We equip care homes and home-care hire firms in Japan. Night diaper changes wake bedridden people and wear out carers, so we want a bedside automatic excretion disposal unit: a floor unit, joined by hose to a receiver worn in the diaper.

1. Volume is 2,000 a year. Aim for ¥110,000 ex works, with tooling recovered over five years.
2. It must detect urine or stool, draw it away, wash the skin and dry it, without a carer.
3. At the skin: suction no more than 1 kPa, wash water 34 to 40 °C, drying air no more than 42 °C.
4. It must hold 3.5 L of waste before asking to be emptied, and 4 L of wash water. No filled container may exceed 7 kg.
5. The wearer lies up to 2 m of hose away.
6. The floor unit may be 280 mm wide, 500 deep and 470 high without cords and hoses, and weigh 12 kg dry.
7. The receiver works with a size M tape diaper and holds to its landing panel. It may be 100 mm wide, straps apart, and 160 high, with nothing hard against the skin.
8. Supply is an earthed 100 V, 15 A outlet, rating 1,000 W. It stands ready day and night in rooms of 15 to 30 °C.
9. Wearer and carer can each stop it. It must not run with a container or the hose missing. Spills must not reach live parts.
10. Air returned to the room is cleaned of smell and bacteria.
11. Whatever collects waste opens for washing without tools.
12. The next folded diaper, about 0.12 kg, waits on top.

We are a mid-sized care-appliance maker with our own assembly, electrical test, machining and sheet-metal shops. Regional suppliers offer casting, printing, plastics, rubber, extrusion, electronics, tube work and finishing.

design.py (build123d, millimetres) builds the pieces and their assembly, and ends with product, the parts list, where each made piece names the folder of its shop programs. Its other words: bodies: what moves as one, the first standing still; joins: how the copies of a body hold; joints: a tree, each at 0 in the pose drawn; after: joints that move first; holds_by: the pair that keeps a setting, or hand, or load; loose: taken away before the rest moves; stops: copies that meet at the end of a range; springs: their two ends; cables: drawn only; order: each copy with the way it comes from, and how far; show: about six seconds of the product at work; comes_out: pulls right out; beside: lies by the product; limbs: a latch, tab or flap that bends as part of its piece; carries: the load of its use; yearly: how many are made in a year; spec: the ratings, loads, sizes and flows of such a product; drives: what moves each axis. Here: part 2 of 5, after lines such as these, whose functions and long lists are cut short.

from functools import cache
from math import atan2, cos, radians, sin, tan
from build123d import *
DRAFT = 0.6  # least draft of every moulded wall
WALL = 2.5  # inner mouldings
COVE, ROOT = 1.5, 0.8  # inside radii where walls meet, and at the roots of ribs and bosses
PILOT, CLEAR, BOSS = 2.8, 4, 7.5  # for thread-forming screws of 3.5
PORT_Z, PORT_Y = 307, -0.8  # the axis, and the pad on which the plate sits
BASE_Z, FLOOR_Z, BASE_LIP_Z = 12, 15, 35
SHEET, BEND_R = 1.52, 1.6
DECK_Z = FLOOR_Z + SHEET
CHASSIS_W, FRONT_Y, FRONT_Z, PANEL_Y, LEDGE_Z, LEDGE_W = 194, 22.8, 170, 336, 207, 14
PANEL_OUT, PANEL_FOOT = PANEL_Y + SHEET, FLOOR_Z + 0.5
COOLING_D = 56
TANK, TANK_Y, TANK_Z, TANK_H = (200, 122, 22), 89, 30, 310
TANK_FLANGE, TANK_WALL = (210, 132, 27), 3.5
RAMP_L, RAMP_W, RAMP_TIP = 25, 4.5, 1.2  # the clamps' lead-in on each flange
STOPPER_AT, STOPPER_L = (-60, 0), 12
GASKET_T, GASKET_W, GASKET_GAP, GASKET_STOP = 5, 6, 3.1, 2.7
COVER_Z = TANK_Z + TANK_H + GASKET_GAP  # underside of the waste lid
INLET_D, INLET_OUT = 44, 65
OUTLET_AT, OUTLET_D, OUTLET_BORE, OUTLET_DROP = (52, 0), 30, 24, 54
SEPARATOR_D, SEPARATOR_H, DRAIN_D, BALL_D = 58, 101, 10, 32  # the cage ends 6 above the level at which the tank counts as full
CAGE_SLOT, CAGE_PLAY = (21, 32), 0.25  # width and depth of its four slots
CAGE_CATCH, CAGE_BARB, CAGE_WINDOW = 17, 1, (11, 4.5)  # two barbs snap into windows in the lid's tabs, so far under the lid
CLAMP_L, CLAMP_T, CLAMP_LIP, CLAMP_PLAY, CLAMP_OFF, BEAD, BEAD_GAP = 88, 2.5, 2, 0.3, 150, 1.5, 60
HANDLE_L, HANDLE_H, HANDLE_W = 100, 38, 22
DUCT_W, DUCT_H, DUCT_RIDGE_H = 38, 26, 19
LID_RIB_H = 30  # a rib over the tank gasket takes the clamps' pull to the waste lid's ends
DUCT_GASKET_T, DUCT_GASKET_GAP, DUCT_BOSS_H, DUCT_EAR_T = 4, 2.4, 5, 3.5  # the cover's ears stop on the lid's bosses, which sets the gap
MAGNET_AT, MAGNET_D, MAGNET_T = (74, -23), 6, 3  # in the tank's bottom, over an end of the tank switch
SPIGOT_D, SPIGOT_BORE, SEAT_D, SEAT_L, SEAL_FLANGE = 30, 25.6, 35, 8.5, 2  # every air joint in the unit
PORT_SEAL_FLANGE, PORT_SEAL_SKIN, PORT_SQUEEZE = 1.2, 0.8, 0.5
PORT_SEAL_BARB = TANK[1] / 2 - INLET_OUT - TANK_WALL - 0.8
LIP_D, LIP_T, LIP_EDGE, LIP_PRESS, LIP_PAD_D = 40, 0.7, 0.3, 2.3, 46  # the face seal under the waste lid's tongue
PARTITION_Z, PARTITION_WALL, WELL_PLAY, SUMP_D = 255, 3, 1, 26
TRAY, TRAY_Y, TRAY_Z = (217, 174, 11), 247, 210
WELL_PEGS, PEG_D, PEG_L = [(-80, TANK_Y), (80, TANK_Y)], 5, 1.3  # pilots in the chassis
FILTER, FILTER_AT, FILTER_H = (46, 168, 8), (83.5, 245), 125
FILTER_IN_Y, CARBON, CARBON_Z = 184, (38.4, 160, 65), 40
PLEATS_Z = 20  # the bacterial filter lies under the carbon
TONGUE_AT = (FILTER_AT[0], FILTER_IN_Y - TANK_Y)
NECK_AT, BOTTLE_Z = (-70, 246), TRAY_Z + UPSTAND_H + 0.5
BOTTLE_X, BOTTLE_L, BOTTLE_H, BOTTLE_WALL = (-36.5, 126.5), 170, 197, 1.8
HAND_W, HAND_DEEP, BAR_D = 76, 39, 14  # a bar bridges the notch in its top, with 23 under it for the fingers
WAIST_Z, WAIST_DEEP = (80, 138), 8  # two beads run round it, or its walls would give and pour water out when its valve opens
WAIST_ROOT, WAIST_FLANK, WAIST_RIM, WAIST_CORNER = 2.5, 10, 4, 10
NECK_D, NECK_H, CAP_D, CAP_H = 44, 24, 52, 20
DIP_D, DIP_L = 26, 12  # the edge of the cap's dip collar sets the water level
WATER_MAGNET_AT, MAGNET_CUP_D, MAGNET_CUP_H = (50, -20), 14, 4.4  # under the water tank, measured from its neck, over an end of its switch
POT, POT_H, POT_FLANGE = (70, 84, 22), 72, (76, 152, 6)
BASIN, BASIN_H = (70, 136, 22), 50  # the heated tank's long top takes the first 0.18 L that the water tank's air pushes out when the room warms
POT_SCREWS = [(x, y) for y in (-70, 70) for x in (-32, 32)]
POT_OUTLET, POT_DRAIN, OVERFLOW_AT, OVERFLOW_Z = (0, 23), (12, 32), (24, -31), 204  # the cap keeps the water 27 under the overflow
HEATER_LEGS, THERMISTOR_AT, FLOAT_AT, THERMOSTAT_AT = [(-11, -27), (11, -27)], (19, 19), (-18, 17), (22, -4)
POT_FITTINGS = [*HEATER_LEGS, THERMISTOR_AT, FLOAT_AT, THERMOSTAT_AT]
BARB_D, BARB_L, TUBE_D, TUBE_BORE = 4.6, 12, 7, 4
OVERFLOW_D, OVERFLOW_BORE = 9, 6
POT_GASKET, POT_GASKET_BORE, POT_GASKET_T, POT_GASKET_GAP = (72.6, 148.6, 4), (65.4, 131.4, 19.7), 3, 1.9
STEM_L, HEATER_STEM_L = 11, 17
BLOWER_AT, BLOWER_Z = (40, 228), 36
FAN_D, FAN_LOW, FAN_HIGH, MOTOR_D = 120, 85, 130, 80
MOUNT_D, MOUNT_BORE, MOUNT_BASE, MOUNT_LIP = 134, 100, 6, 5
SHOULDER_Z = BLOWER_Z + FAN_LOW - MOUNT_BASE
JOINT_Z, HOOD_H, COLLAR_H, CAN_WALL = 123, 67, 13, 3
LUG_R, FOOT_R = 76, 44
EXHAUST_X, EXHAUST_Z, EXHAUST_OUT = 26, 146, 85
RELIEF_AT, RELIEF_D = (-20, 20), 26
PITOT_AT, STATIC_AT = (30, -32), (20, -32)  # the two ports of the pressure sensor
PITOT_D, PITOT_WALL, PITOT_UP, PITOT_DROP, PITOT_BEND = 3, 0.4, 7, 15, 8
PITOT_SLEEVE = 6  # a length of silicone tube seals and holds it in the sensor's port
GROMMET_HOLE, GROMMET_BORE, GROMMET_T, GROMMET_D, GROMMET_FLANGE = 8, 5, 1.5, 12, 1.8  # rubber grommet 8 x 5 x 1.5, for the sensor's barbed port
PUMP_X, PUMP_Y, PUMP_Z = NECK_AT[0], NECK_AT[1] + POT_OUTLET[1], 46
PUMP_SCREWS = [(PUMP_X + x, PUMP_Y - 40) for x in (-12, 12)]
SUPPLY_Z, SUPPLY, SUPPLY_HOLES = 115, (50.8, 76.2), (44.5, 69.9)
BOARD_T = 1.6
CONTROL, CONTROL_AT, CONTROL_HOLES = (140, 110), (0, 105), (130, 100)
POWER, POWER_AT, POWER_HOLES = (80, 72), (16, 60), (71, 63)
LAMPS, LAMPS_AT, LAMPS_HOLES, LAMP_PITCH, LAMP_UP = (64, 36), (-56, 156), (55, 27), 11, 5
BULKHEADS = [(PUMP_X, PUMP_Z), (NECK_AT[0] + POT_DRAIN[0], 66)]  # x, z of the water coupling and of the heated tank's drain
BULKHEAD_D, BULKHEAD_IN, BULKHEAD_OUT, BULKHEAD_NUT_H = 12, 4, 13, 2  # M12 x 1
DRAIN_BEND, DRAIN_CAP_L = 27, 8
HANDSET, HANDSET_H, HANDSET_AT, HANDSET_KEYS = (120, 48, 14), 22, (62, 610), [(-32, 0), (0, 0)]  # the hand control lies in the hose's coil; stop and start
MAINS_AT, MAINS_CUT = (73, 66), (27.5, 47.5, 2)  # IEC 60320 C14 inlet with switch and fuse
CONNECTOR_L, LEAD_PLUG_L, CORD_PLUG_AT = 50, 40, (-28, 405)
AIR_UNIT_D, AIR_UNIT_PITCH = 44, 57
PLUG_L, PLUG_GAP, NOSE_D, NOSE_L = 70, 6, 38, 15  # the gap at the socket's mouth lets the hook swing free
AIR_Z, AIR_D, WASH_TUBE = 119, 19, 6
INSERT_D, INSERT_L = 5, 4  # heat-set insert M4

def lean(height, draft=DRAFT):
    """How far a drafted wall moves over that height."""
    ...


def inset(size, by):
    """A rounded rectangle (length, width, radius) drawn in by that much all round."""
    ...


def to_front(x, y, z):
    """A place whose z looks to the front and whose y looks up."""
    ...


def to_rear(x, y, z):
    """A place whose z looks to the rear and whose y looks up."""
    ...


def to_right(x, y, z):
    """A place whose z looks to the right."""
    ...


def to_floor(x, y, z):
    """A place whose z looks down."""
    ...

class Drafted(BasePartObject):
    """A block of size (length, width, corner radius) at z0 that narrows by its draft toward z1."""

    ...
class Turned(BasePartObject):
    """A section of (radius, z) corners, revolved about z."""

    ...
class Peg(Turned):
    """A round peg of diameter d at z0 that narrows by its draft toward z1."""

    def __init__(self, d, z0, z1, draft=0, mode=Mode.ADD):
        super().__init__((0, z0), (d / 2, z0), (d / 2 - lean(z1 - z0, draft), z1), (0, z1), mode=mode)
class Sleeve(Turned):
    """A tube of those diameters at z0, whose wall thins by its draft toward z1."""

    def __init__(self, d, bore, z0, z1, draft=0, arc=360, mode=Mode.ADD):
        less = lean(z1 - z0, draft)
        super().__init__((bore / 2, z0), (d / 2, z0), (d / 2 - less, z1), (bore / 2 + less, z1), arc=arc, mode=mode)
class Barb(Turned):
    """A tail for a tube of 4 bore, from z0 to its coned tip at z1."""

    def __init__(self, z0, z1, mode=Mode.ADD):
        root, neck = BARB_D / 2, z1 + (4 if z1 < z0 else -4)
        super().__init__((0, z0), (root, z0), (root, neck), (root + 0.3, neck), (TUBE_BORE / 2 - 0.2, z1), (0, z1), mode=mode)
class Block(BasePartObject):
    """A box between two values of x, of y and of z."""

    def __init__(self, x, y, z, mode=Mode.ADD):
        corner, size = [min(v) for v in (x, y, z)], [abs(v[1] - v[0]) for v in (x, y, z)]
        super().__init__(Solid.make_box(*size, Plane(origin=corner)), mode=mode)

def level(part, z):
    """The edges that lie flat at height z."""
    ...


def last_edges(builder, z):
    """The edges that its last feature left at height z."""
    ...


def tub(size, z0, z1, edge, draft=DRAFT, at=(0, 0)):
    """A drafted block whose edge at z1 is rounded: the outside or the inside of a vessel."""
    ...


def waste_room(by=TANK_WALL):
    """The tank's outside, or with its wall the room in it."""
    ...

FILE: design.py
BEAD_FROM, BEAD_TO = TANK_FLANGE[2] - TANK_FLANGE[0] / 2, CLAMP_L / 2 + 2.5  # the rails on which the clamps slide


def clamp_ramps():
    """Horns that carry a flange's long edges on past its corners and thin out, and the relief over them. z runs away from the gasket."""
    edge, tip = TANK_FLANGE[1] / 2, BEAD_FROM - RAMP_L
    with BuildPart() as horns:
        for wide, rail, start in ((RAMP_W, 0, 0), (BEAD, BEAD, 0.6)):
            with BuildSketch(Plane.XZ.offset(wide - edge)):
                Polygon((tip, 0), (BEAD_FROM, 0), (BEAD_FROM, TANK_WALL + rail), (tip, RAMP_TIP + start), align=None)
            extrude(amount=-wide)
        mirror(about=Plane.XZ)
        Drafted((*TANK_FLANGE[:2], 6), 0, TANK_WALL + BEAD, mode=Mode.INTERSECT)
    with BuildPart() as relief:
        with BuildSketch(Plane.XZ.offset(RAMP_W - edge)):
            Polygon((tip, RAMP_TIP), (BEAD_FROM, TANK_WALL), (tip, TANK_WALL), align=None)
        extrude(amount=-RAMP_W)
        mirror(about=Plane.XZ)
    return horns.part, relief.part


def make_waste_tank():
    under, edge = TANK_H - TANK_WALL, TANK_FLANGE[1] / 2 - lean(TANK_WALL)
    with BuildPart() as tank:
        add(waste_room(0))
        Drafted(TANK_FLANGE, TANK_H, under)
        with Locations(to_floor(0, 0, TANK_H)):
            horns, relief = clamp_ramps()
            add(relief, mode=Mode.SUBTRACT)
            add(horns)
        for side in (-1, 1):
            for start, end in ((BEAD_FROM, -BEAD_GAP / 2), (BEAD_GAP / 2, BEAD_TO)):
                Drafted((end - start, BEAD, 0), under, under - BEAD, at=((start + end) / 2, side * (edge - BEAD / 2)))
            Drafted((BEAD_TO - CLAMP_L / 2, 6, 0), under, under - BEAD - CLAMP_T, at=((BEAD_TO + CLAMP_L / 2) / 2, side * (edge - 3)))  # the clamp's stop
        with Locations(to_front(0, 0, PORT_Z - TANK_Z)):
            Peg(INLET_D + 5, TANK[1] / 2 - 2, INLET_OUT, 1)
            Peg(INLET_D, INLET_OUT, TANK[1] / 2 - 7, DRAFT, mode=Mode.SUBTRACT)
        add(waste_room(), mode=Mode.SUBTRACT)
        with Locations(MAGNET_AT):  # a pocket, open only from below
            Peg(MAGNET_D + 5, TANK_WALL, MAGNET_T + WALL, 10)
            Peg(MAGNET_D - 0.2, 0, MAGNET_T, mode=Mode.SUBTRACT)
    return tank.part


def make_port_seal():
    """A flange and a barb hold it in the inlet. Its bead stands on a thin skin with air behind it, so the plug's nose only stretches it."""
    outer, clear, grip, barb = INLET_D / 2 + 0.3, NOSE_D / 2 + 0.6, NOSE_D / 2 - PORT_SQUEEZE, PORT_SEAL_BARB
    back = clear + PORT_SEAL_SKIN
    with BuildPart() as seal:
        Turned((clear + 0.8, PORT_SEAL_FLANGE), (outer + 1, PORT_SEAL_FLANGE), (outer + 2, 0.3), (outer + 2, 0), (outer, 0), (outer, -1.2), (back, -1.6), (grip + PORT_SEAL_SKIN, -4.4),
               (back, -7), (outer, -7.4), (outer, barb), (outer + 0.7, barb), (outer - 0.6, barb - 2.3), (clear, barb - 2.3), (clear, -7), (grip, -4.7), (grip, -4.1), (clear, -1.4))
    return seal.part


def seal_seat():
    """The corners of the flange and the barb that hold a seal in an air joint's seat."""
    outer, barb = SEAT_D / 2 + 0.2, -SEAT_L - 0.2
    return [(outer + 2, SEAL_FLANGE), (outer + 2, 0), (outer, 0), (outer, barb), (outer + 0.7, barb), (outer - 0.6, barb - 2.3), (SPIGOT_D / 2 + 0.3, barb - 2.3)]


def make_duct_seal():
    """A narrow bead closes on the spigot."""
    clear, grip = SPIGOT_D / 2 + 0.3, SPIGOT_D / 2 - 0.45
    with BuildPart() as seal:
        Turned((clear + 0.8, SEAL_FLANGE), *seal_seat(), (clear, -6.5), (grip, -4.8), (grip, -3.8), (clear, -1.8))
    return seal.part


def make_face_seal():
    """The waste lid's tongue only rests on its flared lip, so lifting the tank pulls on nothing; suction draws the lip tight. The lip is drawn free; the tongue spreads it."""
    clear, top = SPIGOT_D / 2 + 0.3, COVER_Z - TRAY_Z - FILTER_H - WALL + LIP_PRESS
    with BuildPart() as seal:
        Turned((clear, SEAL_FLANGE + 1), (LIP_D / 2 - LIP_T, top), (LIP_D / 2, top), (LIP_D / 2, top - LIP_EDGE),
               (clear + 1.3 * LIP_T, SEAL_FLANGE + 0.9), (clear + 1.3 * LIP_T, SEAL_FLANGE), *seal_seat())
    return seal.part


def make_stopper():
    """It shuts the inlet while the tank is carried, and is parked in a ring on the waste lid. The origin lies at its nose."""
    with BuildPart() as stopper:
        Turned((0, 0), (NOSE_D / 2 - 1.5, 0), (NOSE_D / 2, 3), (NOSE_D / 2, STOPPER_L), (NOSE_D / 2 + 4, STOPPER_L), (NOSE_D / 2 + 4, STOPPER_L + 1.5), (NOSE_D / 2 - 1.5, STOPPER_L + 1.5),
               (NOSE_D / 2 - 1.5, 3.5), (NOSE_D / 2 - 2.5, 1.5), (0, 1.5))
        Block((-11, 11), (-1, 1), (1.5, STOPPER_L + 16))  # pull tab
    return stopper.part


TANK_MOUTH = inset(TANK, TANK_WALL + 0.5)  # the lid's rim
GASKET_BORE = inset(TANK_MOUTH, 0.3)  # it is stretched over the rim
GASKET = inset(GASKET_BORE, -GASKET_W)


def make_tank_gasket():
    with BuildPart() as gasket:
        with BuildSketch():
            RectangleRounded(*GASKET)
            RectangleRounded(*GASKET_BORE, mode=Mode.SUBTRACT)
        extrude(amount=GASKET_T)
    return gasket.part


DUCT_RUN = Vector(TONGUE_AT) - Vector(OUTLET_AT)
DUCT_PLACE = Location((Vector(TONGUE_AT) + Vector(OUTLET_AT)) / 2, (0, 0, Vector(1, 0).get_angle(DUCT_RUN)))
DUCT = (DUCT_RUN.length + DUCT_W, DUCT_W, DUCT_W / 2 - 0.5)
DUCT_SCREWS = [(side * (DUCT[0] / 2 + 9.5), 0) for side in (-1, 1)]
DUCT_GASKET, DUCT_GASKET_BORE = inset(DUCT, -2), inset(DUCT, 2.6)  # it is stretched over the ridge
DUCT_SEAT = DUCT_BOSS_H - DUCT_GASKET_GAP  # the ears' underside, above the cover's rim


def cage_windows():
    """They go through tabs and skirt."""
    with BuildPart() as windows:
        for side in (-1, 1):
            Block((-CAGE_WINDOW[0] / 2, CAGE_WINDOW[0] / 2), (side * (SEPARATOR_D / 2 - 3), side * TANK_FLANGE[0]), (-CAGE_CATCH, CAGE_WINDOW[1] - CAGE_CATCH))
    return windows.part


def make_waste_lid():
    with BuildPart() as lid:
        Drafted(TANK_FLANGE, 0, TANK_WALL)
        horns, relief = clamp_ramps()
        add(relief, mode=Mode.SUBTRACT)
        add(horns)
        for side in (-1, 1):
            Drafted((BEAD_TO - BEAD_FROM, BEAD + 0.1, 0), 0, TANK_WALL + BEAD, at=((BEAD_FROM + BEAD_TO) / 2, side * (TANK_FLANGE[1] - BEAD - 0.1) / 2))
        with BuildPart():  # the rib, with a gap for the duct
            Drafted(inset(TANK, -0.5), TANK_WALL, TANK_WALL + LID_RIB_H)
            Drafted(inset(TANK, WALL - 0.5), TANK_WALL + LID_RIB_H, TANK_WALL, mode=Mode.SUBTRACT)
            with Locations(DUCT_PLACE):
                Drafted(inset(DUCT_GASKET, -1), TANK_WALL + LID_RIB_H, TANK_WALL, 1, mode=Mode.SUBTRACT)
        with Locations(DUCT_PLACE):
            Drafted(inset(DUCT, -2.1), 0, TANK_WALL)  # the tongue reaches over the deodoriser
            Drafted((2 * DUCT_SCREWS[1][0] + 16, 16, 7.5), 0, TANK_WALL)
            Drafted(inset(DUCT, 2.35), TANK_WALL, TANK_WALL + DUCT_RIDGE_H, 2.5)  # a ridge locates the duct's gasket and cover, and keeps the tongue flat under them
            Drafted(inset(DUCT, 2.35 + WALL), TANK_WALL + DUCT_RIDGE_H, TANK_WALL, mode=Mode.SUBTRACT)
            with Locations(*DUCT_SCREWS):
                Peg(2 * INSERT_D + 0.2, TANK_WALL, TANK_WALL + DUCT_BOSS_H, 1)
                Peg(INSERT_D, TANK_WALL + DUCT_BOSS_H, WALL, mode=Mode.SUBTRACT)
        for size, thick, drop in ((TANK_MOUTH, 2.6, 10), (TANK_FLANGE, 1.8, GASKET_STOP)):  # one rim props the tank's mouth, one saves the gasket from crushing
            with BuildPart():
                Drafted(size, 0, -drop, 1)
                Drafted(inset(size, thick), -drop, 0, mode=Mode.SUBTRACT)
        with Locations(OUTLET_AT):
            Sleeve(76, 71.6, 0, -38, DRAFT)  # skirt against splashes
            bore = SEPARATOR_D + 2 * CAGE_PLAY
            Sleeve(bore + 3.8, bore - 0.3, 0, -3, 3)  # a ring and two tabs hold the separator
            with PolarLocations(0, 2, 68):
                Sleeve(bore + 4.4, bore - 0.3, 0, -CAGE_CATCH - 3.5, DRAFT, 44)
            add(cage_windows(), mode=Mode.SUBTRACT)
            Sleeve(OUTLET_D, OUTLET_BORE, 0, -OUTLET_DROP, DRAFT)  # the float's seat
            Peg(OUTLET_BORE, 0, TANK_WALL, DRAFT, mode=Mode.SUBTRACT)
        with Locations(Location((-26, -52), (0, 0, 2))):
            Sleeve(102.5, 97.5, 0, -58, DRAFT, 88)  # the deflector sets the inflow spinning
        with Locations(TONGUE_AT):
            Peg(LIP_PAD_D, 0, TANK_WALL, DRAFT)  # the pad that rests on the face seal
            Peg(SPIGOT_BORE, 0, TANK_WALL, DRAFT, mode=Mode.SUBTRACT)
        with Locations(STOPPER_AT):
            Sleeve(NOSE_D + 4.8, NOSE_D + 0.4, TANK_WALL, TANK_WALL + STOPPER_L - 2, 1)
    return lid.part


def make_duct_cover():
    """Two thumb screws hold it, so the duct opens for washing."""
    with BuildPart() as cover:
        add(tub(DUCT, 0, DUCT_H, 8, 2))
        Drafted(DUCT_GASKET, 0, 2)
        for x, y in DUCT_SCREWS:
            for side in (-1, 1):
                Drafted((9, 2.8, 0), 0, DUCT_SEAT + DUCT_EAR_T, 1, (0.9 * x, 3.4 * side))
            with Locations((x, y)):
                Peg(2 * INSERT_D + 5, 0, DUCT_SEAT + DUCT_EAR_T, 1)
                Peg(2 * INSERT_D + 0.7, 0, DUCT_SEAT, 3, mode=Mode.SUBTRACT)
                Peg(4.5, DUCT_SEAT, DUCT_SEAT + DUCT_EAR_T, mode=Mode.SUBTRACT)
        add(tub(inset(DUCT, 2.2), 0, DUCT_H - 2.2, 5.8, 2), mode=Mode.SUBTRACT)
    return cover.part


def make_duct_gasket():
    with BuildPart() as gasket:
        with BuildSketch():
            RectangleRounded(*DUCT_GASKET)
            RectangleRounded(*DUCT_GASKET_BORE, mode=Mode.SUBTRACT)
        extrude(amount=DUCT_GASKET_T)
    return gasket.part


def make_tank_handle():
    """It lies flat: y is up, and z runs across its width."""
    half = HANDLE_L / 2

    def bow(by):
        with BuildSketch() as outline:
            Rectangle(HANDLE_L - 2 * by, HANDLE_H - by + 10, align=(Align.CENTER, Align.MIN))
            fillet(outline.vertices().group_by(Axis.Y)[-1], 16 - by)
        return outline.sketch.moved(Location((0, -10)))

    with BuildPart() as handle:
        extrude(bow(0), HANDLE_W / 2, both=True, taper=1)
        for side in (-1, 1):
            Drafted((HANDLE_L - 7.4, 2 * HANDLE_H - 7.4, 12.3), side * HANDLE_W / 2, side * 1.3, 1, mode=Mode.SUBTRACT)
        Drafted((HANDLE_L - 20, 2 * HANDLE_H - 20, 6), 1.3, -1.3, 0, mode=Mode.SUBTRACT)  # a rib is left inside the strap
        Block((-half, half), (-20, 1), (-HANDLE_W, HANDLE_W), mode=Mode.SUBTRACT)
        for side in (-1, 1):  # feet for the weld
            for way in (-1, 1):
                Drafted((20, 3, 0), 0, way * HANDLE_W / 2, at=(side * (half - 2), 1.5))
    return handle.part


CAGE_LOW, CAGE_HUB = SEPARATOR_D / 2 - lean(SEPARATOR_H - CAGE_CATCH, 3.5), 10  # radii of its foot and its hub
CAGE_RISE = lean(CAGE_LOW - DRAIN_D / 2, 10)  # its floor falls to the middle, where the float rests
CAGE_OUTSIDE = [(DRAIN_D / 2, -SEPARATOR_H), (CAGE_HUB, -SEPARATOR_H), (CAGE_LOW - 0.9, CAGE_RISE - SEPARATOR_H), (CAGE_LOW + 0.2, CAGE_RISE + 1.2 - SEPARATOR_H), (SEPARATOR_D / 2, -CAGE_CATCH)]


def cage_slots():
    with BuildPart() as slots:
        with PolarLocations(0, 2, 45, 180):
            Drafted((SEPARATOR_D + 12, CAGE_SLOT[0], 0), 0, -CAGE_SLOT[1], 5)
    return slots.part


def make_mist_separator():
    """Air turns in through the slots behind the lid's skirt. Its floor is open and sheds what falls on it; a quarter of the air passes there, too little to lift the float.
    A twist cams its round barbs out of their windows; it then comes off, and the float tips out for washing."""
    top, floor = SEPARATOR_D / 2 - lean(CAGE_CATCH), WALL - SEPARATOR_H
    with BuildPart() as cage:
        Turned((0, -SEPARATOR_H), *CAGE_OUTSIDE[1:], (top, -1.2), (top - 0.6, -0.2), (0, -0.2))
        for side in (-1, 1):
            with Locations((0, side * (SEPARATOR_D / 2 + CAGE_BARB - 6))):
                Turned((0, -CAGE_CATCH), (6, -CAGE_CATCH), (6, 0.8 - CAGE_CATCH), (4.6, CAGE_WINDOW[1] - CAGE_CATCH), (0, CAGE_WINDOW[1] - CAGE_CATCH))
        Turned((0, 0), (top - 1.6, 0), (top - 1.85, -CAGE_CATCH), (CAGE_LOW - 1.7, floor + CAGE_RISE - 0.3), (DRAIN_D / 2, floor), CAGE_OUTSIDE[0], (0, -SEPARATOR_H), mode=Mode.SUBTRACT)
        add(cage_slots(), mode=Mode.SUBTRACT)
        with BuildSketch(Plane.XY.offset(WALL + CAGE_RISE - SEPARATOR_H)):
            Circle(CAGE_HUB + 8)
            Circle(CAGE_HUB, mode=Mode.SUBTRACT)
            for turn in (0, 90):
                Rectangle(SEPARATOR_D, 6, rotation=turn, mode=Mode.SUBTRACT)
        extrude(amount=-WALL - CAGE_RISE, taper=1, mode=Mode.SUBTRACT)
    return cage.part


CLAMP_GAP = 2 * TANK_WALL + GASKET_GAP
CLAMP_JAW = [(CLAMP_PLAY, BEAD + CLAMP_PLAY), (-BEAD - CLAMP_PLAY, BEAD + CLAMP_PLAY), (-BEAD - CLAMP_PLAY, 0), (-BEAD - CLAMP_PLAY - CLAMP_LIP, 0),
             (-BEAD - CLAMP_PLAY - CLAMP_LIP, BEAD + CLAMP_T), (CLAMP_PLAY + CLAMP_T - 1.5, BEAD + CLAMP_T), (CLAMP_PLAY + CLAMP_T, BEAD + CLAMP_T - 2)]
CLAMP_SECTION = [(x, y + CLAMP_GAP / 2) for x, y in CLAMP_JAW] + [(x, -y - CLAMP_GAP / 2) for x, y in CLAMP_JAW[::-1]]


def make_tank_clamp():
    """It slides along the flanges; its lips lie behind their rails, so no load can pull it off."""
    with BuildPart() as clamp:
        with BuildSketch():
            Polygon(*CLAMP_SECTION[::-1], align=None)
        extrude(amount=CLAMP_L / 2, both=True)
    return clamp.part


def make_float_ball():
    with BuildPart() as ball:
        Sphere(BALL_D / 2)
    return ball.part


# ---- Deodoriser: a welded cartridge that lifts out and is changed as a whole


def filter_room(by=WALL):
    return tub(inset(FILTER, by), FILTER_H, by, 4 - by)


def make_filter_box():
    with BuildPart() as box:
        add(filter_room(0))
        add(filter_room(), mode=Mode.SUBTRACT)
        for y in (-66, -44, 12, 40, 66):  # the filters stand on these; air passes beside them
            Drafted((24, 1.7, 0), WALL, PLEATS_Z, at=(0, y))
        with Locations((0, BLOWER_AT[1] - FILTER_AT[1])):
            Sleeve(SPIGOT_D, SPIGOT_BORE, 0, -17, DRAFT)
            Peg(SPIGOT_BORE, 0, WALL, mode=Mode.SUBTRACT)
        chamfer(level(box.part, -17).sort_by(SortBy.RADIUS)[-1], 0.8)
    return box.part


def make_filter_cap():
    tongue = inset(FILTER, WALL + 0.2)
    with BuildPart() as cap:
        Drafted(FILTER, 0, WALL)
        with BuildPart(mode=Mode.ADD):
            Drafted(tongue, 0, -4, 2)
            Drafted(inset(tongue, 1.3), -4, 0, mode=Mode.SUBTRACT)
        for y in (-20, 20, 60):  # these hold the carbon block down
            Drafted((24, 1.7, 0), 0, CARBON_Z + CARBON[2] + 0.6 - FILTER_H, at=(0, y))
        with Locations((0, FILTER_IN_Y - FILTER_AT[1])):
            Peg(SEAT_D + 4.4, 0, WALL - SEAT_L, DRAFT)
            Peg(SEAT_D, WALL, WALL - SEAT_L, DRAFT, mode=Mode.SUBTRACT)
    return cap.part


def make_carbon_block():
    with BuildPart() as block:
        with BuildSketch():
            RectangleRounded(*CARBON[:2], 5)
            with GridLocations(9, 9.5, 4, 16):  # the honeycomb's fine cells
                Rectangle(6, 6, mode=Mode.SUBTRACT)
        extrude(amount=CARBON[2])
    return block.part


def make_bacterial_filter():
    """Its soft frame is squeezed into the box, so no air passes round it."""
    frame = inset(FILTER, WALL + lean(FILTER_H - PLEATS_Z) - 0.1)
    with BuildPart() as pack:
        Drafted(frame, 0, CARBON_Z - PLEATS_Z, -DRAFT)
        with GridLocations(0, 9.5, 1, 16):  # its pleats
            Block((-16, 16), (-3, 3), (0, CARBON_Z - PLEATS_Z), mode=Mode.SUBTRACT)
    return pack.part


# ---- Water system


def bottle_form(by=0):
    """The water tank's outside, or with its wall the room in it. The origin lies where the neck leaves it."""
    left, right = BOTTLE_X
    sunk = WAIST_DEEP - WAIST_ROOT
    front = sunk - BOTTLE_L / 2
    with BuildPart() as half:
        with Locations(to_front((left + right) / 2, 0, BOTTLE_H / 2)):
            add(tub(inset((right - left, BOTTLE_H, 14), by), 0, BOTTLE_L / 2 - by, 12.5 - by, DRAFT))
            with Locations((0, BOTTLE_H / 2)):
                Drafted(inset((HAND_W, 2 * HAND_DEEP, 22), -by), 0, BOTTLE_L / 2, -1, mode=Mode.SUBTRACT)
        fillet([edge for edge in half.edges(Select.NEW) if edge.center().Y < -1], 5 - by)
        for z in WAIST_Z:
            with BuildLine() as waist:
                FilletPolyline((left + sunk, 1, z), (left + sunk + lean(front), front, z), (right - sunk - lean(front), front, z), (right - sunk, 1, z), radius=WAIST_CORNER)
            with BuildSketch(Plane(waist.line @ 0, x_dir=(0, 0, 1), z_dir=waist.line % 0)):
                with BuildLine():
                    root = CenterArc((0, 0), WAIST_ROOT + by, 180 + WAIST_FLANK, 180 - 2 * WAIST_FLANK)
                    Polyline(root @ 0, root @ 0 - (root % 0) * 1.5 * WAIST_DEEP, root @ 1 + (root % 1) * 1.5 * WAIST_DEEP, root @ 1)
                make_face()
            sweep(path=waist.line, mode=Mode.SUBTRACT)
            fillet([edge for edge in half.edges(Select.NEW) if edge.center().Y < -1], WAIST_RIM - by)
        mirror(about=Plane.XZ)
        with Locations(to_right((left + right) / 2, 0, BOTTLE_H - 2 - BAR_D / 2)):
            Cylinder(BAR_D / 2 - by, HAND_W + 20)
            if by:  # inside, the wall rounds off into the bar
                for way in (-1, 1):
                    Peg(BAR_D - 2 * by, way * (HAND_W / 2 + 0.35 * by), way * (HAND_W / 2 + 1.15 * by), -45)
        neck, shoulder = NECK_D / 2 - 1.05 * by, by * tan(radians(22.5)) - 4
        Turned((0, -NECK_H), (neck, -NECK_H), (neck, shoulder), (neck + 8, shoulder + 8), (0, shoulder + 8))
    return half.part


def make_water_tank():
    with BuildPart() as tank:
        add(bottle_form())
        add(bottle_form(BOTTLE_WALL), mode=Mode.SUBTRACT)
    return tank.part


def make_magnet_cup():
    """The origin lies on the face that is welded to the water tank, which shuts the magnet in."""
    with BuildPart() as cup:
        Peg(MAGNET_CUP_D, 0, -MAGNET_CUP_H)
        Peg(MAGNET_D - 0.2, 0, -MAGNET_T - 0.2, mode=Mode.SUBTRACT)
    return cup.part


def make_valve_cap():
    """The origin lies at the neck's mouth."""
    with BuildPart() as cap:
        Turned((6, -3), (CAP_D / 2 - 1, -3), (CAP_D / 2, -2), (CAP_D / 2, CAP_H - 3), (NECK_D / 2, CAP_H - 3), (NECK_D / 2, 0), (9, 0), (9, 16), (2.1, 16), (2.1, 13), (6, 13))
        Sleeve(DIP_D, DIP_D - 3, -3, -3 - DIP_L)
        with Locations((0, 0, 6)):
            Box(30, 6, 8, mode=Mode.SUBTRACT)
    return cap.part


def make_cap_plunger():
    """Held open by the post of the heated tank."""
    with BuildPart() as plunger:
        Turned((0, -5), (3.5, -5), (3.5, -3), (2, -3), (2, 4), (5.5, 4), (5.5, 6), (2, 6), (2, 19), (0, 19))
    return plunger.part

def pot_room(by=WALL):
    with BuildPart() as room:
        for size, deep in ((POT, POT_H), (BASIN, BASIN_H)):
            add(tub(inset(size, by), 0, by - deep, 4 - by))
    return room.part


def make_heated_tank():
    floor, post = WALL - POT_H, BOTTLE_Z - NECK_H - 5 - LEDGE_Z
    with BuildPart() as pot:
        add(pot_room(0))
        Drafted(POT_FLANGE, 0, -POT_GASKET_GAP - WALL)
        Drafted(inset(POT_GASKET, -0.4), 0, -POT_GASKET_GAP, 2, mode=Mode.SUBTRACT)  # the rim that is left saves the gasket from crushing
        with Locations(*POT_SCREWS):
            Peg(BOSS, -WALL, -13, DRAFT)
            Peg(PILOT, 0, -11.5, DRAFT, mode=Mode.SUBTRACT)
        add(pot_room(), mode=Mode.SUBTRACT)
        Peg(11, floor, post, 1.5)  # the post opens the cap's valve
        Peg(7, -POT_H, post - 2, 1.5, mode=Mode.SUBTRACT)
        with Locations(POT_OUTLET):
            Peg(7, floor, floor + 5, 1)
            Peg(BARB_D + 0.3, -POT_H, -POT_H - BARB_L, 1)
            Peg(2.8, -POT_H - BARB_L, floor + 5, DRAFT, mode=Mode.SUBTRACT)
        with Locations(OVERFLOW_AT):  # a standpipe leads a leak past the live parts and out under the base
            Peg(10.5, floor, OVERFLOW_Z - LEDGE_Z, DRAFT)
            Peg(OVERFLOW_BORE + 1, floor, -POT_H - BARB_L, 0.8)
            Peg(6.4, OVERFLOW_Z - LEDGE_Z, floor, DRAFT, mode=Mode.SUBTRACT)
            Peg(OVERFLOW_BORE - 1.2, -POT_H - BARB_L, floor, DRAFT, mode=Mode.SUBTRACT)
        with Locations(POT_DRAIN):  # flush with the floor, so the tank runs quite empty, and can be rinsed through
            Peg(OVERFLOW_BORE + 1, floor, -POT_H - BARB_L, 0.8)
            Peg(OVERFLOW_BORE - 1.2, -POT_H - BARB_L, floor, DRAFT, mode=Mode.SUBTRACT)
        chamfer([edge for edge in level(pot.part, -POT_H - BARB_L) if edge.radius > 2 and abs(edge.radius - (OVERFLOW_BORE - 1.2) / 2) > 0.1], 0.4)
        with Locations(*POT_FITTINGS):
            Peg(8.3, floor, -POT_H, mode=Mode.SUBTRACT)
    return pot.part


def make_heated_tank_gasket():
    with BuildPart() as gasket:
        with BuildSketch():
            RectangleRounded(*POT_GASKET)
            RectangleRounded(*POT_GASKET_BORE, mode=Mode.SUBTRACT)
            with Locations(*POT_SCREWS):
                Circle(CLEAR / 2, mode=Mode.SUBTRACT)
        extrude(amount=POT_GASKET_T)
    return gasket.part


def make_strainer():
    """Its soft cuff is stretched over the outlet. With the water tank out, it is drawn up through the tray by its stalk."""
    with BuildPart() as strainer:
        Turned((3.1, 0), (5, 0), (5, 16), (2, 17), (2, 42), (4, 44), (4, 48), (0, 48), (0, 15), (3.1, 15))
        for z in (8, 12):  # the mesh
            with Locations((0, 0, z)):
                Box(12, 3, 2, mode=Mode.SUBTRACT)
                Box(3, 12, 2, mode=Mode.SUBTRACT)
    return strainer.part


WASHER_T, WASHER_GAP = 1.5, 1.25


def make_sealing_washer():
    with BuildPart() as washer:
        Sleeve(13, 8, 0, WASHER_T)
    return washer.part


def tank_fitting(*upper, stem=STEM_L):
    """An M8 x 1 stem with its collar on z = 0, a body of those (radius, z) corners above, and the boot of its moulded-on lead below."""
    with BuildPart() as fitting:
        Turned((0, -stem - 4), (2.5, -stem - 4), (2.5, -stem), (4, -stem), (4, 0), (6.5, 0), (6.5, 3), *upper)
    return fitting.part


def make_water_heater():
    (x, y), high = HEATER_LEGS[1], 12
    with BuildPart() as heater:
        with BuildLine():
            FilletPolyline((-x, y, 2), (-x, y, high), (-x, 0, high), radius=6)
            ThreePointArc((-x, 0, high), (0, x, high), (x, 0, high))
            FilletPolyline((x, 0, high), (x, y, high), (x, y, 2), radius=6)
        with BuildSketch(Plane.XY.offset(2)):
            with Locations((-x, y)):
                Circle(3)
        sweep()
        with Locations(*HEATER_LEGS):
            add(tank_fitting((0, 3), stem=HEATER_STEM_L))
        with Locations(THERMOSTAT_AT):  # a pocket brazed to the sheath takes its heat to the cut-outs when the tank runs dry
            Sleeve(17, 12, high - 5, high + 1)
    return heater.part


def make_thermistor():
    return tank_fitting((2, 3), (2, 22), (0, 24))


def make_thermostat():
    return tank_fitting((6, 3), (6, 13), (5, 14), (0, 14))


def make_float_switch():
    return tank_fitting((3, 3), (3, 16), (8, 16), (8, 30), (3, 30), (3, 36), (5, 36), (5, 37), (0, 37))


def make_pump():
    """The origin lies on its axis under the inlet; the motor points to -y."""
    foot = DECK_Z - PUMP_Z
    with BuildPart() as pump:
        with Locations(to_front(0, 0, 0)):
            Turned((0, -6), (17, -6), (18, -5), (18, 30), (14, 30), (14, 73), (13, 74), (0, 74))
            Barb(-6, -6 - BARB_L + 2)
        Barb(15, 18 + BARB_L)
        Block((-17, 17), (-47, -33), (foot, foot + 7))
        Block((-6, 6), (-47, -33), (foot, -12))
        with Locations(to_front(0, 0, 0)):
            Turned((0, 14), (14, 14), (14, 27), (1.2, 27), (1.2, 33), (11.5, 33), (11.5, 68), (1.2, 68), (1.2, 72), (0, 72), mode=Mode.SUBTRACT)
            Peg(2.6, 1.3, -20, mode=Mode.SUBTRACT)
        Peg(2.6, 0, 40, mode=Mode.SUBTRACT)
        Block((-3, 3), (-67, -62), (-20, 20), mode=Mode.SUBTRACT)  # the motor's vents
        with Locations(*[(x - PUMP_X, y - PUMP_Y) for x, y in PUMP_SCREWS]):
            Peg(4, foot, foot + 7, mode=Mode.SUBTRACT)
        with Locations((-15, -66, 0)):
            Box(6, 8, 6)  # socket for its lead
    return pump.part


def make_pump_rotor():
    with BuildPart() as rotor:
        Turned((0, 24), (1.15, 24), (1.15, 38), (11, 38), (11, 60), (3, 60), (3, 66), (1.15, 66), (1.15, 71.9), (0, 71.9))
        with Locations((3, 0)):
            Peg(14, 18, 26.9)  # the eccentric that works the diaphragms
    return rotor.part


SUCTION_TUBE = (PUMP_Z + 20, LEDGE_Z - POT_H - 2)
OVERFLOW_TUBE = (BASE_Z - 3, LEDGE_Z - POT_H - 2)
SPILL_TUBE = (BASE_Z - 3, TRAY_Z - PARTITION_WALL - 2)
PRESSURE_TUBE = (PUMP_Y + 7, PANEL_Y - BULKHEAD_IN - 2)
DRAIN_TOP = (NECK_AT[0] + POT_DRAIN[0], NECK_AT[1] + POT_DRAIN[1], SUCTION_TUBE[1])


def bulkhead():
    """A hexagon and an M12 x 1 thread; the origin lies on the panel's inner face."""
    with BuildPart() as body:
        with BuildSketch():
            RegularPolygon(7.5, 6, major_radius=False)
        extrude(amount=-BULKHEAD_IN)
        Peg(BULKHEAD_D, 0, BULKHEAD_OUT)
    return body.part


def make_water_coupling():
    """Its collet takes the wash tube, which holds its valve open. Collet, O-ring and valve are left off."""
    with BuildPart() as coupling:
        add(bulkhead())
        Barb(-BULKHEAD_IN, -BULKHEAD_IN - BARB_L)
        Peg(10.5, BULKHEAD_OUT, BULKHEAD_OUT + 3)
        Peg(WASH_TUBE, BULKHEAD_OUT + 3, 0, mode=Mode.SUBTRACT)
        Peg(2.6, 0, -BULKHEAD_IN - BARB_L, mode=Mode.SUBTRACT)
    return coupling.part


def make_drain_fitting():
    tip, tail = -BULKHEAD_IN - BARB_L, OVERFLOW_BORE / 2 + 0.3
    with BuildPart() as fitting:
        add(bulkhead())
        Turned((0, -BULKHEAD_IN), (tail, -BULKHEAD_IN), (tail, tip + 4), (tail + 0.3, tip + 4), (tail - 0.5, tip), (0, tip))
        Peg(OVERFLOW_BORE - 1.5, BULKHEAD_OUT, tip, mode=Mode.SUBTRACT)
    return fitting.part


def make_drain_cap():
    """The origin lies on its seal."""
    with BuildPart() as cap:
        Turned((0, 0), (BULKHEAD_D / 2, 0), (BULKHEAD_D / 2, -DRAIN_CAP_L), (8, -DRAIN_CAP_L), (8, 3), (7, 4), (0, 4))
        with PolarLocations(8.4, 16):
            Peg(1.8, -DRAIN_CAP_L, 4, mode=Mode.SUBTRACT)
    return cap.part


def make_drain_tube():
    """The origin lies at its top."""
    low, end = BULKHEADS[1][1] - DRAIN_TOP[2], PRESSURE_TUBE[1] - DRAIN_TOP[1]
    with BuildPart() as tube:
        with BuildLine(Plane.YZ):
            FilletPolyline((0, 0), (0, low), (end, low), radius=DRAIN_BEND)
        with BuildSketch():
            Circle(OVERFLOW_D / 2)
            Circle(OVERFLOW_BORE / 2, mode=Mode.SUBTRACT)
        sweep()
    return tube.part


def make_tube(ends, d=TUBE_D, bore=TUBE_BORE):
    with BuildPart() as tube:
        Sleeve(d, bore, 0, ends[1] - ends[0])
    return tube.part


def make_tube_clip(d=TUBE_D):
    with BuildPart() as clip:
        Sleeve(d + 1, d - 0.2, -2, 2)
        Block((d / 2 + 0.2, d / 2 + 4), (-1.2, 1.2), (-2, 2))
    return clip.part


# ---- Blower


def make_blower():
    """A bypass motor: working air enters the eye on top and leaves round the fan shell, cooling air rises through the frame."""
    fan, motor = FAN_D / 2, MOTOR_D / 2
    with BuildPart() as blower:
        Turned((24, 0), (32, 0), (32, 18), (motor, 22), (motor, FAN_LOW), (fan, FAN_LOW), (fan, FAN_HIGH), (18, FAN_HIGH), (18, FAN_HIGH - 1.5), (fan - 1.5, FAN_HIGH - 1.5),
               (fan - 1.5, FAN_LOW + 3), (11, FAN_LOW + 3), (11, FAN_LOW + 7), (4.04, FAN_LOW + 7), (4.04, FAN_LOW - 3), (motor - 3, FAN_LOW - 3), (motor - 3, 72), (22, 72), (22, 42),
               (motor - 3, 42), (motor - 3, 27), (4.04, 27), (4.04, 19), (30, 19), (30, 2), (24, 2))
        with PolarLocations(21, 6):
            Peg(13, 18, 28, mode=Mode.SUBTRACT)
        with PolarLocations(30, 6):
            Peg(9, 41, 73, mode=Mode.SUBTRACT)
        with PolarLocations(motor, 6, 30):
            Block((-5, 2), (-10, 10), (73, 80), mode=Mode.SUBTRACT)
        with PolarLocations(fan, 12):
            Block((-4, 2), (-9, 9), (FAN_LOW + 12, FAN_LOW + 26), mode=Mode.SUBTRACT)
        for side in (-1, 1):
            Block((side * (motor - 2), side * (motor + 9)), (-6, 6), (28, 40))  # brush holders
        Block((-8, 8), (motor - 2, motor + 5), (26, 36))  # socket for its lead
    return blower.part


def make_blower_rotor():
    low, high = FAN_LOW + 22, FAN_HIGH - 6
    with BuildPart() as rotor:
        Turned((0, 4), (9, 4), (9, 16), (4, 16), (4, 18.9), (4, 27.1), (12, 27.1), (12, 39), (21.4, 43), (21.4, 71), (8, 76), (4, 76), (4, low - 2), (54, low - 2), (54, low),
               (7, low), (7, low + 6), (0, low + 6))
        Sleeve(108, 36, high, high + 1)
        with PolarLocations(37, 9):
            with Locations(Location((0, 0), (0, 0, 40))):
                Block((-19, 16), (-0.6, 0.6), (low, high))
        with PolarLocations(17, 7):
            Block((-9, 10), (-0.6, 0.6), (5, 15))  # cooling fan
    return rotor.part


def make_blower_mount():
    """Its lip is squeezed between fan shell and housing, and so parts the chambers. Its heel is bevelled to clear the housing's cove."""
    with BuildPart() as mount:
        Turned((MOUNT_BORE / 2, 0), (MOUNT_D / 2 - COVE, 0), (MOUNT_D / 2 - 0.6, 1), (MOUNT_D / 2 + 0.4, MOUNT_BASE), (MOUNT_D / 2 + 0.4, MOUNT_BASE + MOUNT_LIP),
               (FAN_D / 2 + 0.3, MOUNT_BASE + MOUNT_LIP), (FAN_D / 2 - 0.5, MOUNT_BASE + 3), (FAN_D / 2 - 0.6, MOUNT_BASE), (MOUNT_BORE / 2, MOUNT_BASE))
    return mount.part


CAN_R, CAN_WINDOW = 56, (36, 34, 46)  # the window lets cooling air and the lead out: width, height, middle


def can_section(by=0):
    """The inside of the lower housing, from its floor up; drawn out by that much."""
    shoulder, joint = SHOULDER_Z - DECK_Z, JOINT_Z - DECK_Z
    return [(CAN_R - lean(shoulder) + by, CAN_WALL - by), (CAN_R + by, shoulder - by), (MOUNT_D / 2 - lean(joint - shoulder + by) + by, shoulder - by), (MOUNT_D / 2 + by, joint)]


def make_blower_can():
    joint, inside, outside = JOINT_Z - DECK_Z, can_section(), can_section(CAN_WALL)
    with BuildPart() as can:
        with BuildSketch(Plane.XZ) as wall:
            Polygon((COOLING_D / 2 - 1.9, CAN_WALL), *inside, *outside[::-1], (COOLING_D / 2 - 1.8, 0), align=None)
            for corners, radius in (([*inside[:3], outside[1]], COVE), ([outside[0], outside[2]], COVE + CAN_WALL)):  # the shoulder's inner edge stays tight, to carry the mount
                fillet([wall.vertices().sort_by_distance((*corner, 0))[0] for corner in corners], radius)
        revolve(axis=Axis.Z)
        Sleeve(70, 65.4, CAN_WALL, BLOWER_Z + 6 - DECK_Z, DRAFT)  # parts fresh cooling air from warm
        with PolarLocations(FOOT_R, 4, 45):
            Peg(BOSS, CAN_WALL, 11, DRAFT)
        fillet([edge for edge in level(can.part, CAN_WALL) if COOLING_D / 2 < (edge @ 0 - Vector(0, 0, CAN_WALL)).length < FOOT_R + BOSS], ROOT)
        with PolarLocations(FOOT_R, 4, 45):
            Peg(PILOT, 0, 11, DRAFT, mode=Mode.SUBTRACT)
        Sleeve(COOLING_D - 0.4, COOLING_D - 3.6, 0, -PEG_L, 10)  # a pilot and a peg find their holes in the chassis
        with Locations((FOOT_R, 0)):
            Peg(PEG_D - 0.2, 0, -PEG_L, 10)
        with PolarLocations(LUG_R, 4, 45):
            Peg(BOSS, joint, joint - 12, DRAFT)
            Drafted((7, 2.2, 0), joint, joint - 10, at=(-4.6, 0))
            Peg(PILOT, joint, joint - 12, DRAFT, mode=Mode.SUBTRACT)
        add(can_window(), mode=Mode.SUBTRACT)
    return can.part


def can_window():
    with BuildPart() as window:
        with Locations(to_rear(0, 0, CAN_WINDOW[2])):
            Drafted((*CAN_WINDOW[:2], 5), CAN_R + 6, CAN_R - 10, 2)
    return window.part


HOOD_R = MOUNT_D / 2
HOOD_INLET = (FILTER_AT[0] - BLOWER_AT[0], 0)
PITOT_RUN = Vector(HOOD_INLET) - Vector(PITOT_AT)
PITOT_PLACE = Location((*PITOT_AT, HOOD_H), (0, 0, Vector(1, 0).get_angle(PITOT_RUN)))


def hood_form(by):
    with BuildPart() as form:
        Peg(2 * (HOOD_R + by), 0, HOOD_H - CAN_WALL + by, DRAFT)
        fillet(level(form.part, HOOD_H - CAN_WALL + by), COVE + by / 2)  # outside, a flat is left for the inlet's collar
    return form.part


def make_blower_hood():
    press = BLOWER_Z + FAN_HIGH + MOUNT_BASE - 0.8 - JOINT_Z
    with BuildPart() as hood:
        add(hood_form(CAN_WALL))
        with PolarLocations(LUG_R, 4, 45):
            Drafted((18, 11, 5), 0, 3, at=(-3.5, 0))
            fillet(last_edges(hood, 3) & hood.edges(Select.NEW), COVE)
            Peg(CLEAR, 0, 3, mode=Mode.SUBTRACT)
        with Locations(to_rear(-EXHAUST_X, 0, EXHAUST_Z - JOINT_Z)):
            Peg(SPIGOT_D + 2 * lean(EXHAUST_OUT - 57), 50, EXHAUST_OUT, DRAFT)
            fillet(hood.edges(Select.NEW), COVE)
            Peg(SPIGOT_BORE, EXHAUST_OUT, 45, DRAFT, mode=Mode.SUBTRACT)
        add(hood_form(0), mode=Mode.SUBTRACT)
        with PolarLocations(HOOD_R - 6, 9, 20):  # ribs press the upper mount, and take the pull of the suction
            Drafted((13, 2.2, 0), HOOD_H - CAN_WALL, press)
            fillet([edge for edge in hood.edges(Select.NEW) if edge.center().Z > press + 0.1], ROOT)
        with Locations(HOOD_INLET):
            Peg(SEAT_D + 6.6, HOOD_H, HOOD_H + COLLAR_H, 3)
            fillet(level(hood.part, HOOD_H).sort_by(SortBy.RADIUS)[0], COVE)
            Peg(SEAT_D, HOOD_H + COLLAR_H, HOOD_H + COLLAR_H - SEAT_L, DRAFT, mode=Mode.SUBTRACT)
            Peg(SEAT_D + 2.2, HOOD_H - CAN_WALL, HOOD_H + COLLAR_H - SEAT_L, DRAFT, mode=Mode.SUBTRACT)
        with Locations(STATIC_AT):  # the grommet lies flush in a recess
            web = HOOD_H - GROMMET_FLANGE
            Peg(GROMMET_D + 2.4, HOOD_H - CAN_WALL, web - GROMMET_T, 30)
            Peg(GROMMET_D + 0.6, HOOD_H, web, 3, mode=Mode.SUBTRACT)
            Peg(GROMMET_HOLE, web, web - GROMMET_T, mode=Mode.SUBTRACT)
        with Locations(PITOT_PLACE):  # a boss guides the pitot tube, and a fork points it at the inlet
            Peg(PITOT_D + 4, -CAN_WALL, -CAN_WALL - 3, 3)
            Peg(PITOT_D + 0.15, 0, -CAN_WALL - 3, mode=Mode.SUBTRACT)
            Drafted((2.2, 9, 0), -CAN_WALL, -PITOT_DROP - 2, at=(PITOT_BEND + 4, 0))
            Drafted((6, PITOT_D + 0.4, 0), -PITOT_DROP - 2, PITOT_D / 2 - PITOT_DROP, 2, (PITOT_BEND + 4, 0), mode=Mode.SUBTRACT)
        with Locations(RELIEF_AT):
            Peg(RELIEF_D, HOOD_H, HOOD_H - CAN_WALL, mode=Mode.SUBTRACT)
    return hood.part


def make_pressure_sensor():
    """It reads the pitot tube against the housing, and so the air that comes from the cup, whatever the relief valve lets in. The origin lies on the barbed port, which plugs into the grommet."""
    apart = PITOT_AT[0] - STATIC_AT[0]
    with BuildPart() as sensor:
        Block((-6, apart + 6), (-8, 8), (0, 10))
        Turned((0, 0), (2.53, 0), (2.53, -CAN_WALL), (2.9, -CAN_WALL), (2.3, -6), (0, -6))
        Peg(2, -6, 2, mode=Mode.SUBTRACT)
        with Locations((apart, 0)):  # the pitot tube's port
            Peg(PITOT_SLEEVE - 0.2, 0, PITOT_UP, mode=Mode.SUBTRACT)
            Peg(2, PITOT_UP, PITOT_UP + 1, mode=Mode.SUBTRACT)
    return sensor.part


def make_grommet():
    """The origin lies on its upper face."""
    web = -GROMMET_FLANGE
    with BuildPart() as grommet:
        Peg(GROMMET_D, 0, web)
        Peg(GROMMET_D, web - GROMMET_T, 2 * web - GROMMET_T)
        fillet(grommet.edges().filter_by(GeomType.CIRCLE), 0.4 * GROMMET_FLANGE)
        Peg(GROMMET_HOLE, web, web - GROMMET_T)
        Peg(GROMMET_BORE, 0, 2 * web - GROMMET_T, mode=Mode.SUBTRACT)
        fillet(grommet.edges(Select.LAST).filter_by(GeomType.CIRCLE), 0.2 * GROMMET_FLANGE)
    return grommet.part


def make_pitot_sleeve():
    with BuildPart() as sleeve:
        Sleeve(PITOT_SLEEVE, PITOT_D - 0.2, 0, PITOT_UP)
    return sleeve.part


def make_pitot_tube():
    """Its mouth faces the jet from the deodoriser. The origin lies where it passes the housing's top."""
    with BuildPart() as tube:
        with BuildLine(Plane.XZ):
            FilletPolyline((0, PITOT_UP), (0, -PITOT_DROP), (PITOT_RUN.length, -PITOT_DROP), (PITOT_RUN.length, 0), radius=PITOT_BEND)
        with BuildSketch(Plane.XY.offset(PITOT_UP)):
            Circle(PITOT_D / 2)
            Circle(PITOT_D / 2 - PITOT_WALL, mode=Mode.SUBTRACT)
        sweep()
    return tube.part


def make_relief_valve():
    """It lets room air in when the suction passes 8 kPa, and so saves the waste tank and the blower when the hose is blocked. Its poppet is drawn shut, and its spring is left off."""
    seat = RELIEF_D / 2
    with BuildPart() as valve:
        Turned((seat - 2, 3), (seat + 3, 3), (seat + 3, 0), (seat + 0.03, 0), (seat + 0.03, -CAN_WALL), (seat + 0.4, -CAN_WALL), (seat - 0.4, -7), (seat - 0.4, -15), (0, -15), (0, -13.5),
               (seat - 2, -13.5), (seat - 2, -3), (0, -3), (0, -1.5), (seat - 2, -1.5))
        with PolarLocations(seat - 1, 6):
            Block((-3, 2), (-4.5, 4.5), (-13.5, -7), mode=Mode.SUBTRACT)
    return valve.part


AIR_UNIT_IN = PANEL_OUT - BLOWER_AT[1] - EXHAUST_OUT + 12  # from the panel's outside to the unit's inner end
CONE_D, CONE_L, CONE_DRAFT, CONE_FROM = 22.37, 21, 0.72, 9  # ISO 5356-1 cone of 22, 1 in 40, for the air hose's cuffs
CUFF_D, AIR_CUFF_L = 28, 30
WHEEL_D, WHEEL_EYE, WHEEL_H, WHEEL_Z = 30, 15, 6, 7 - AIR_UNIT_IN  # the dryer's centrifugal wheel gives 1.15 kPa; hose, cup, tank and filters take 0.9 at 2.2 L/s


def air_unit():
    """The flanged can of the air heater and of the silencer; the origin lies on the panel's outside."""
    with BuildPart() as unit:
        with BuildSketch():
            with Locations((0, -AIR_UNIT_PITCH / 2), (0, AIR_UNIT_PITCH / 2)):
                Circle(5)
            Circle(AIR_UNIT_D / 2 + 1.3)
            make_hull()
            with Locations((0, -AIR_UNIT_PITCH / 2), (0, AIR_UNIT_PITCH / 2)):
                Circle(1.8, mode=Mode.SUBTRACT)
        extrude(amount=WALL)
        Peg(AIR_UNIT_D, 0, -AIR_UNIT_IN)
    return unit.part


def make_air_heater():
    """Room air comes in through the filtered ring in its flange, turns at the back into the wheel's eye, and is blown through element and guard. None of it has been in the blower."""
    back, inner, motor = 1.5 - AIR_UNIT_IN, WHEEL_D / 2 + 1.5, WHEEL_Z + WHEEL_H + 0.5
    with BuildPart() as heater:
        add(air_unit())
        Turned((0, back), (20.5, back), (20.5, 0), (14.5, 0), (inner + 1, -3), (inner + 1, WHEEL_Z - 1.5), (WHEEL_EYE / 2, WHEEL_Z - 1.5), (WHEEL_EYE / 2, WHEEL_Z - 0.5), (inner, WHEEL_Z - 0.5),
               (inner, -3.6), (13, -0.5), (8.5, 0), (8.5, WALL), (0, WALL), mode=Mode.SUBTRACT)
        with PolarLocations(17.3, 24):
            Block((-2.6, 2.6), (-1.3, 1.3), (0, WALL), mode=Mode.SUBTRACT)
        Sleeve(CONE_D - 2, 17, WALL, CONE_FROM)
        Turned((8.5, CONE_FROM), (CONE_D / 2, CONE_FROM), (CONE_D / 2 - lean(CONE_L, CONE_DRAFT), CONE_FROM + CONE_L), (8.5, CONE_FROM + CONE_L))
        with BuildSketch(Plane.XY.offset(-12)):  # the ceramic honeycomb
            Circle(inner + 0.5)
            with GridLocations(5.5, 5.5, 4, 4):
                Rectangle(4.5, 4.5, mode=Mode.SUBTRACT)
        extrude(amount=7)
        with GridLocations(6, 0, 2, 1):  # finger guard
            Block((-0.6, 0.6), (-9, 9), (0, 4))
        Peg(13, motor, motor + 9)  # the fan's motor, on guide vanes
        with PolarLocations(11.5, 5):
            Block((-5.5, 5.5), (-0.5, 0.5), (motor + 1, motor + 8))
        Peg(2.08, motor, motor + 8, mode=Mode.SUBTRACT)
    return heater.part


def make_dryer_fan():
    top = WHEEL_Z + WHEEL_H
    with BuildPart() as fan:
        Turned((0, top - 3), (3, top - 1), (WHEEL_D / 2, top - 1), (WHEEL_D / 2, top), (1, top), (1, top + 8.4), (0, top + 8.4))
        Sleeve(WHEEL_D, WHEEL_EYE, WHEEL_Z, WHEEL_Z + 0.8)
        with PolarLocations(10.6, 9):
            with Locations(Location((0, 0), (0, 0, 35))):
                Block((-4.2, 4.6), (-0.35, 0.35), (WHEEL_Z + 0.4, top - 0.5))
    return fan.part


def make_silencer():
    with BuildPart() as silencer:
        add(air_unit())
        Turned((14, WALL), (17, WALL), (17, 28), (0, 28), (0, 25), (14, 25))
        Peg(SEAT_D, -4, -AIR_UNIT_IN, mode=Mode.SUBTRACT)
        Peg(SEAT_D + 2.2, SEAT_L - AIR_UNIT_IN, SEAT_L + 3 - AIR_UNIT_IN, mode=Mode.SUBTRACT)  # groove for the seal's barb
        Peg(28, -4, WALL, mode=Mode.SUBTRACT)
        with PolarLocations(16, 10):
            Block((-3, 3), (-2, 2), (6, 24), mode=Mode.SUBTRACT)
    return silencer.part


def make_air_cuff(valve=False):
    """An end of the air hose; the origin lies at its mouth. The one at the cup has a one-way valve, drawn open, so that no liquid runs down the hose."""
    grip = CONE_D / 2 - 0.65
    with BuildPart() as cuff:
        Turned((grip + 0.9, 0), (CUFF_D / 2, 0), (CUFF_D / 2, AIR_CUFF_L - 4), (12, AIR_CUFF_L), (AIR_D / 2, AIR_CUFF_L), (AIR_D / 2, CONE_L + 1), (grip - lean(CONE_L, CONE_DRAFT), CONE_L + 1), (grip, 1))
        if valve:
            with GridLocations(8, 0, 2, 1):
                Block((-0.3, 0.3), (-9.5, 9.5), (CONE_L + 2, AIR_CUFF_L - 2))
    return cuff.part


# ---- Boards and electrical parts


def bare_board(size, holes):
    with BuildPart() as board:
        with BuildSketch():
            Rectangle(*size)
            with GridLocations(*holes, 2, 2):
                Circle(1.6, mode=Mode.SUBTRACT)
        extrude(amount=BOARD_T)
    return board.part


def make_control_board():
    return bare_board(CONTROL, CONTROL_HOLES)


def make_power_board():
    return bare_board(POWER, POWER_HOLES)


def make_panel_board():
    return bare_board(LAMPS, LAMPS_HOLES)


def make_supply():
    """Potted in its case, with ears for the screws."""
    with BuildPart() as supply:
        add(bare_board(SUPPLY, SUPPLY_HOLES))
        with BuildSketch(Plane.XY.offset(BOARD_T)):
            Rectangle(SUPPLY[0], SUPPLY[1] - 14)
        extrude(amount=25)
        with Locations((0, -34.5), (0, 34.5)):
            Block((-6, 6), (-3.4, 3.4), (BOARD_T, 11))  # keyed sockets
    return supply.part


def make_mains_inlet():
    """IEC 60320 C14 below, fuse drawer in the middle, switch above."""
    half = MAINS_CUT[0] / 2
    with BuildPart() as inlet:
        Drafted((31, 51.5, 2), 0, 3, 0)
        Drafted(inset(MAINS_CUT, 0.15)[:2] + (2.3,), 0, -24, 0)
        with BuildSketch(Plane.XY.offset(3)):
            with Locations((0, -13.5)):
                Polygon((-12.3, -8.3), (12.3, -8.3), (12.3, 3.3), (7.3, 8.3), (-7.3, 8.3), (-12.3, 3.3), align=None)
        extrude(amount=-16.5, mode=Mode.SUBTRACT)
        with Locations((-7, -15.5), (7, -15.5), (0, -11.5)):
            Block((-1, 1), (-2, 2), (-14, 1.5))
        with Locations((-7, -15.5), (7, -15.5), (0, -11.5), (-4, 14), (4, 14)):
            Block((-0.4, 0.4), (-2.4, 2.4), (-32, -24))
        Block((-9.6, 9.6), (7.5, 20.5), (-6, 3), mode=Mode.SUBTRACT)
        with BuildSketch(Plane.XY.offset(3)):
            Rectangle(24, 8)
            Rectangle(23, 7, mode=Mode.SUBTRACT)
        extrude(amount=-1.5, mode=Mode.SUBTRACT)
        for side in (-1, 1):
            with BuildSketch(Plane.XZ):
                Polygon((side * (half - 0.5), -SHEET - 0.05), (side * (half + 0.6), -SHEET - 0.05), (side * (half - 0.5), -SHEET - 7), align=None)
            extrude(amount=4, both=True)
    return inlet.part


def make_cord_connector():
    """IEC 60320 C13; the origin lies on the panel's outside."""
    with BuildPart() as connector:
        with BuildSketch(Plane.XY.offset(-13.5)):
            Polygon((-11.7, -7.7), (11.7, -7.7), (11.7, 3), (7, 7.7), (-7, 7.7), (-11.7, 3), align=None)
            with Locations((-7, -2), (7, -2), (0, 2)):
                Rectangle(1.94, 3.94, mode=Mode.SUBTRACT)
        extrude(amount=18)
        Drafted((30, 20, 4), 4.5, 34, 4)
        Peg(13, 34, CONNECTOR_L, 5)
    return connector.part


def make_cord_plug():
    """JIS C 8303 blades and earth pin on an earth-leakage breaker; it lies on its side."""
    with BuildPart() as plug:
        Drafted((70, 42, 6), 0, 30, 0)
        with Locations((-35, -6.35, 19), (-35, 6.35, 19)):
            Block((-17, 0), (-0.75, 0.75), (-3.15, 3.15))
        with Locations(to_right(-35, 0, 7)):
            Peg(4.75, 0, -20)
        with Locations((8, -9), (8, 9)):  # test and reset
            Peg(9, 30, 32)
    return plug.part


def make_main_rocker():
    with BuildPart() as rocker:
        with BuildSketch(Plane.XZ):
            Polygon((-8.8, 3.2), (0, 1.8), (8.8, 3.2), (8.2, -3), (-8.2, -3), align=None)
        extrude(amount=6.4, both=True)
    return rocker.part


def make_button_body():
    with BuildPart() as body:
        Turned((0, -26), (7, -26), (7, -15), (8, -15), (8, 0), (9, 0), (9, 1.2), (8.2, 2), (6.1, 2), (6.1, -3.1), (0, -3.1))
        with Locations((-4, 0), (4, 0)):
            Block((-0.25, 0.25), (-1.4, 1.4), (-33, -26))
    return body.part


def make_button():
    with BuildPart() as button:
        Peg(12, -0.5, 2.3)
    return button.part


def make_handset():
    """The patient's and the carer's control: a latching stop, start, and the four warning lamps."""
    with BuildPart() as handset:
        add(tub(HANDSET, 0, HANDSET_H, 5, 2))
        with Locations(HANDSET_KEYS[0]):
            Peg(14.2, HANDSET_H, HANDSET_H - 3.1, mode=Mode.SUBTRACT)
        with Locations(HANDSET_KEYS[1]):
            Peg(12.2, HANDSET_H, HANDSET_H - 3.1, mode=Mode.SUBTRACT)
        with Locations((28, 0)):
            with GridLocations(0, 9, 1, 4):
                Peg(4, HANDSET_H, HANDSET_H + 0.8, 20)
        with Locations(to_right(HANDSET[0] / 2 - 2, 0, HANDSET_H / 2)):
            Peg(11, 0, 22, 5)
    return handset.part


def make_mushroom():
    with BuildPart() as button:
        Turned((0, -0.5), (7, -0.5), (7, 3), (12, 3), (12, 6), (8, 8), (0, 8.5))
    return button.part


def hex_nut(flats, d, high):
    with BuildPart() as nut:
        with BuildSketch():
            RegularPolygon(flats / 2, 6, major_radius=False)
            Circle(d / 2, mode=Mode.SUBTRACT)
        extrude(amount=high)
    return nut.part


def make_cup_socket(pins=10):
    """GX16; the origin lies on the panel's inner face."""
    with BuildPart() as socket:
        Turned((0, -7.5), (8, -7.5), (8, -2.5), (9.5, -2.5), (9.5, 0), (8, 0), (8, 11.5), (6.6, 11.5), (6.6, 2), (0, 2))
        with PolarLocations(3.8, pins):
            Peg(1.5, -12, -7.5)
    return socket.part


def make_cup_lead_plug():
    with BuildPart() as plug:
        Turned((0, 2), (6.45, 2), (6.45, 11.5), (8, 11.5), (8, 4.5), (9.5, 4.5), (9.5, 16), (8.5, 16), (8.5, 32), (5.5, LEAD_PLUG_L), (0, LEAD_PLUG_L))
    return plug.part
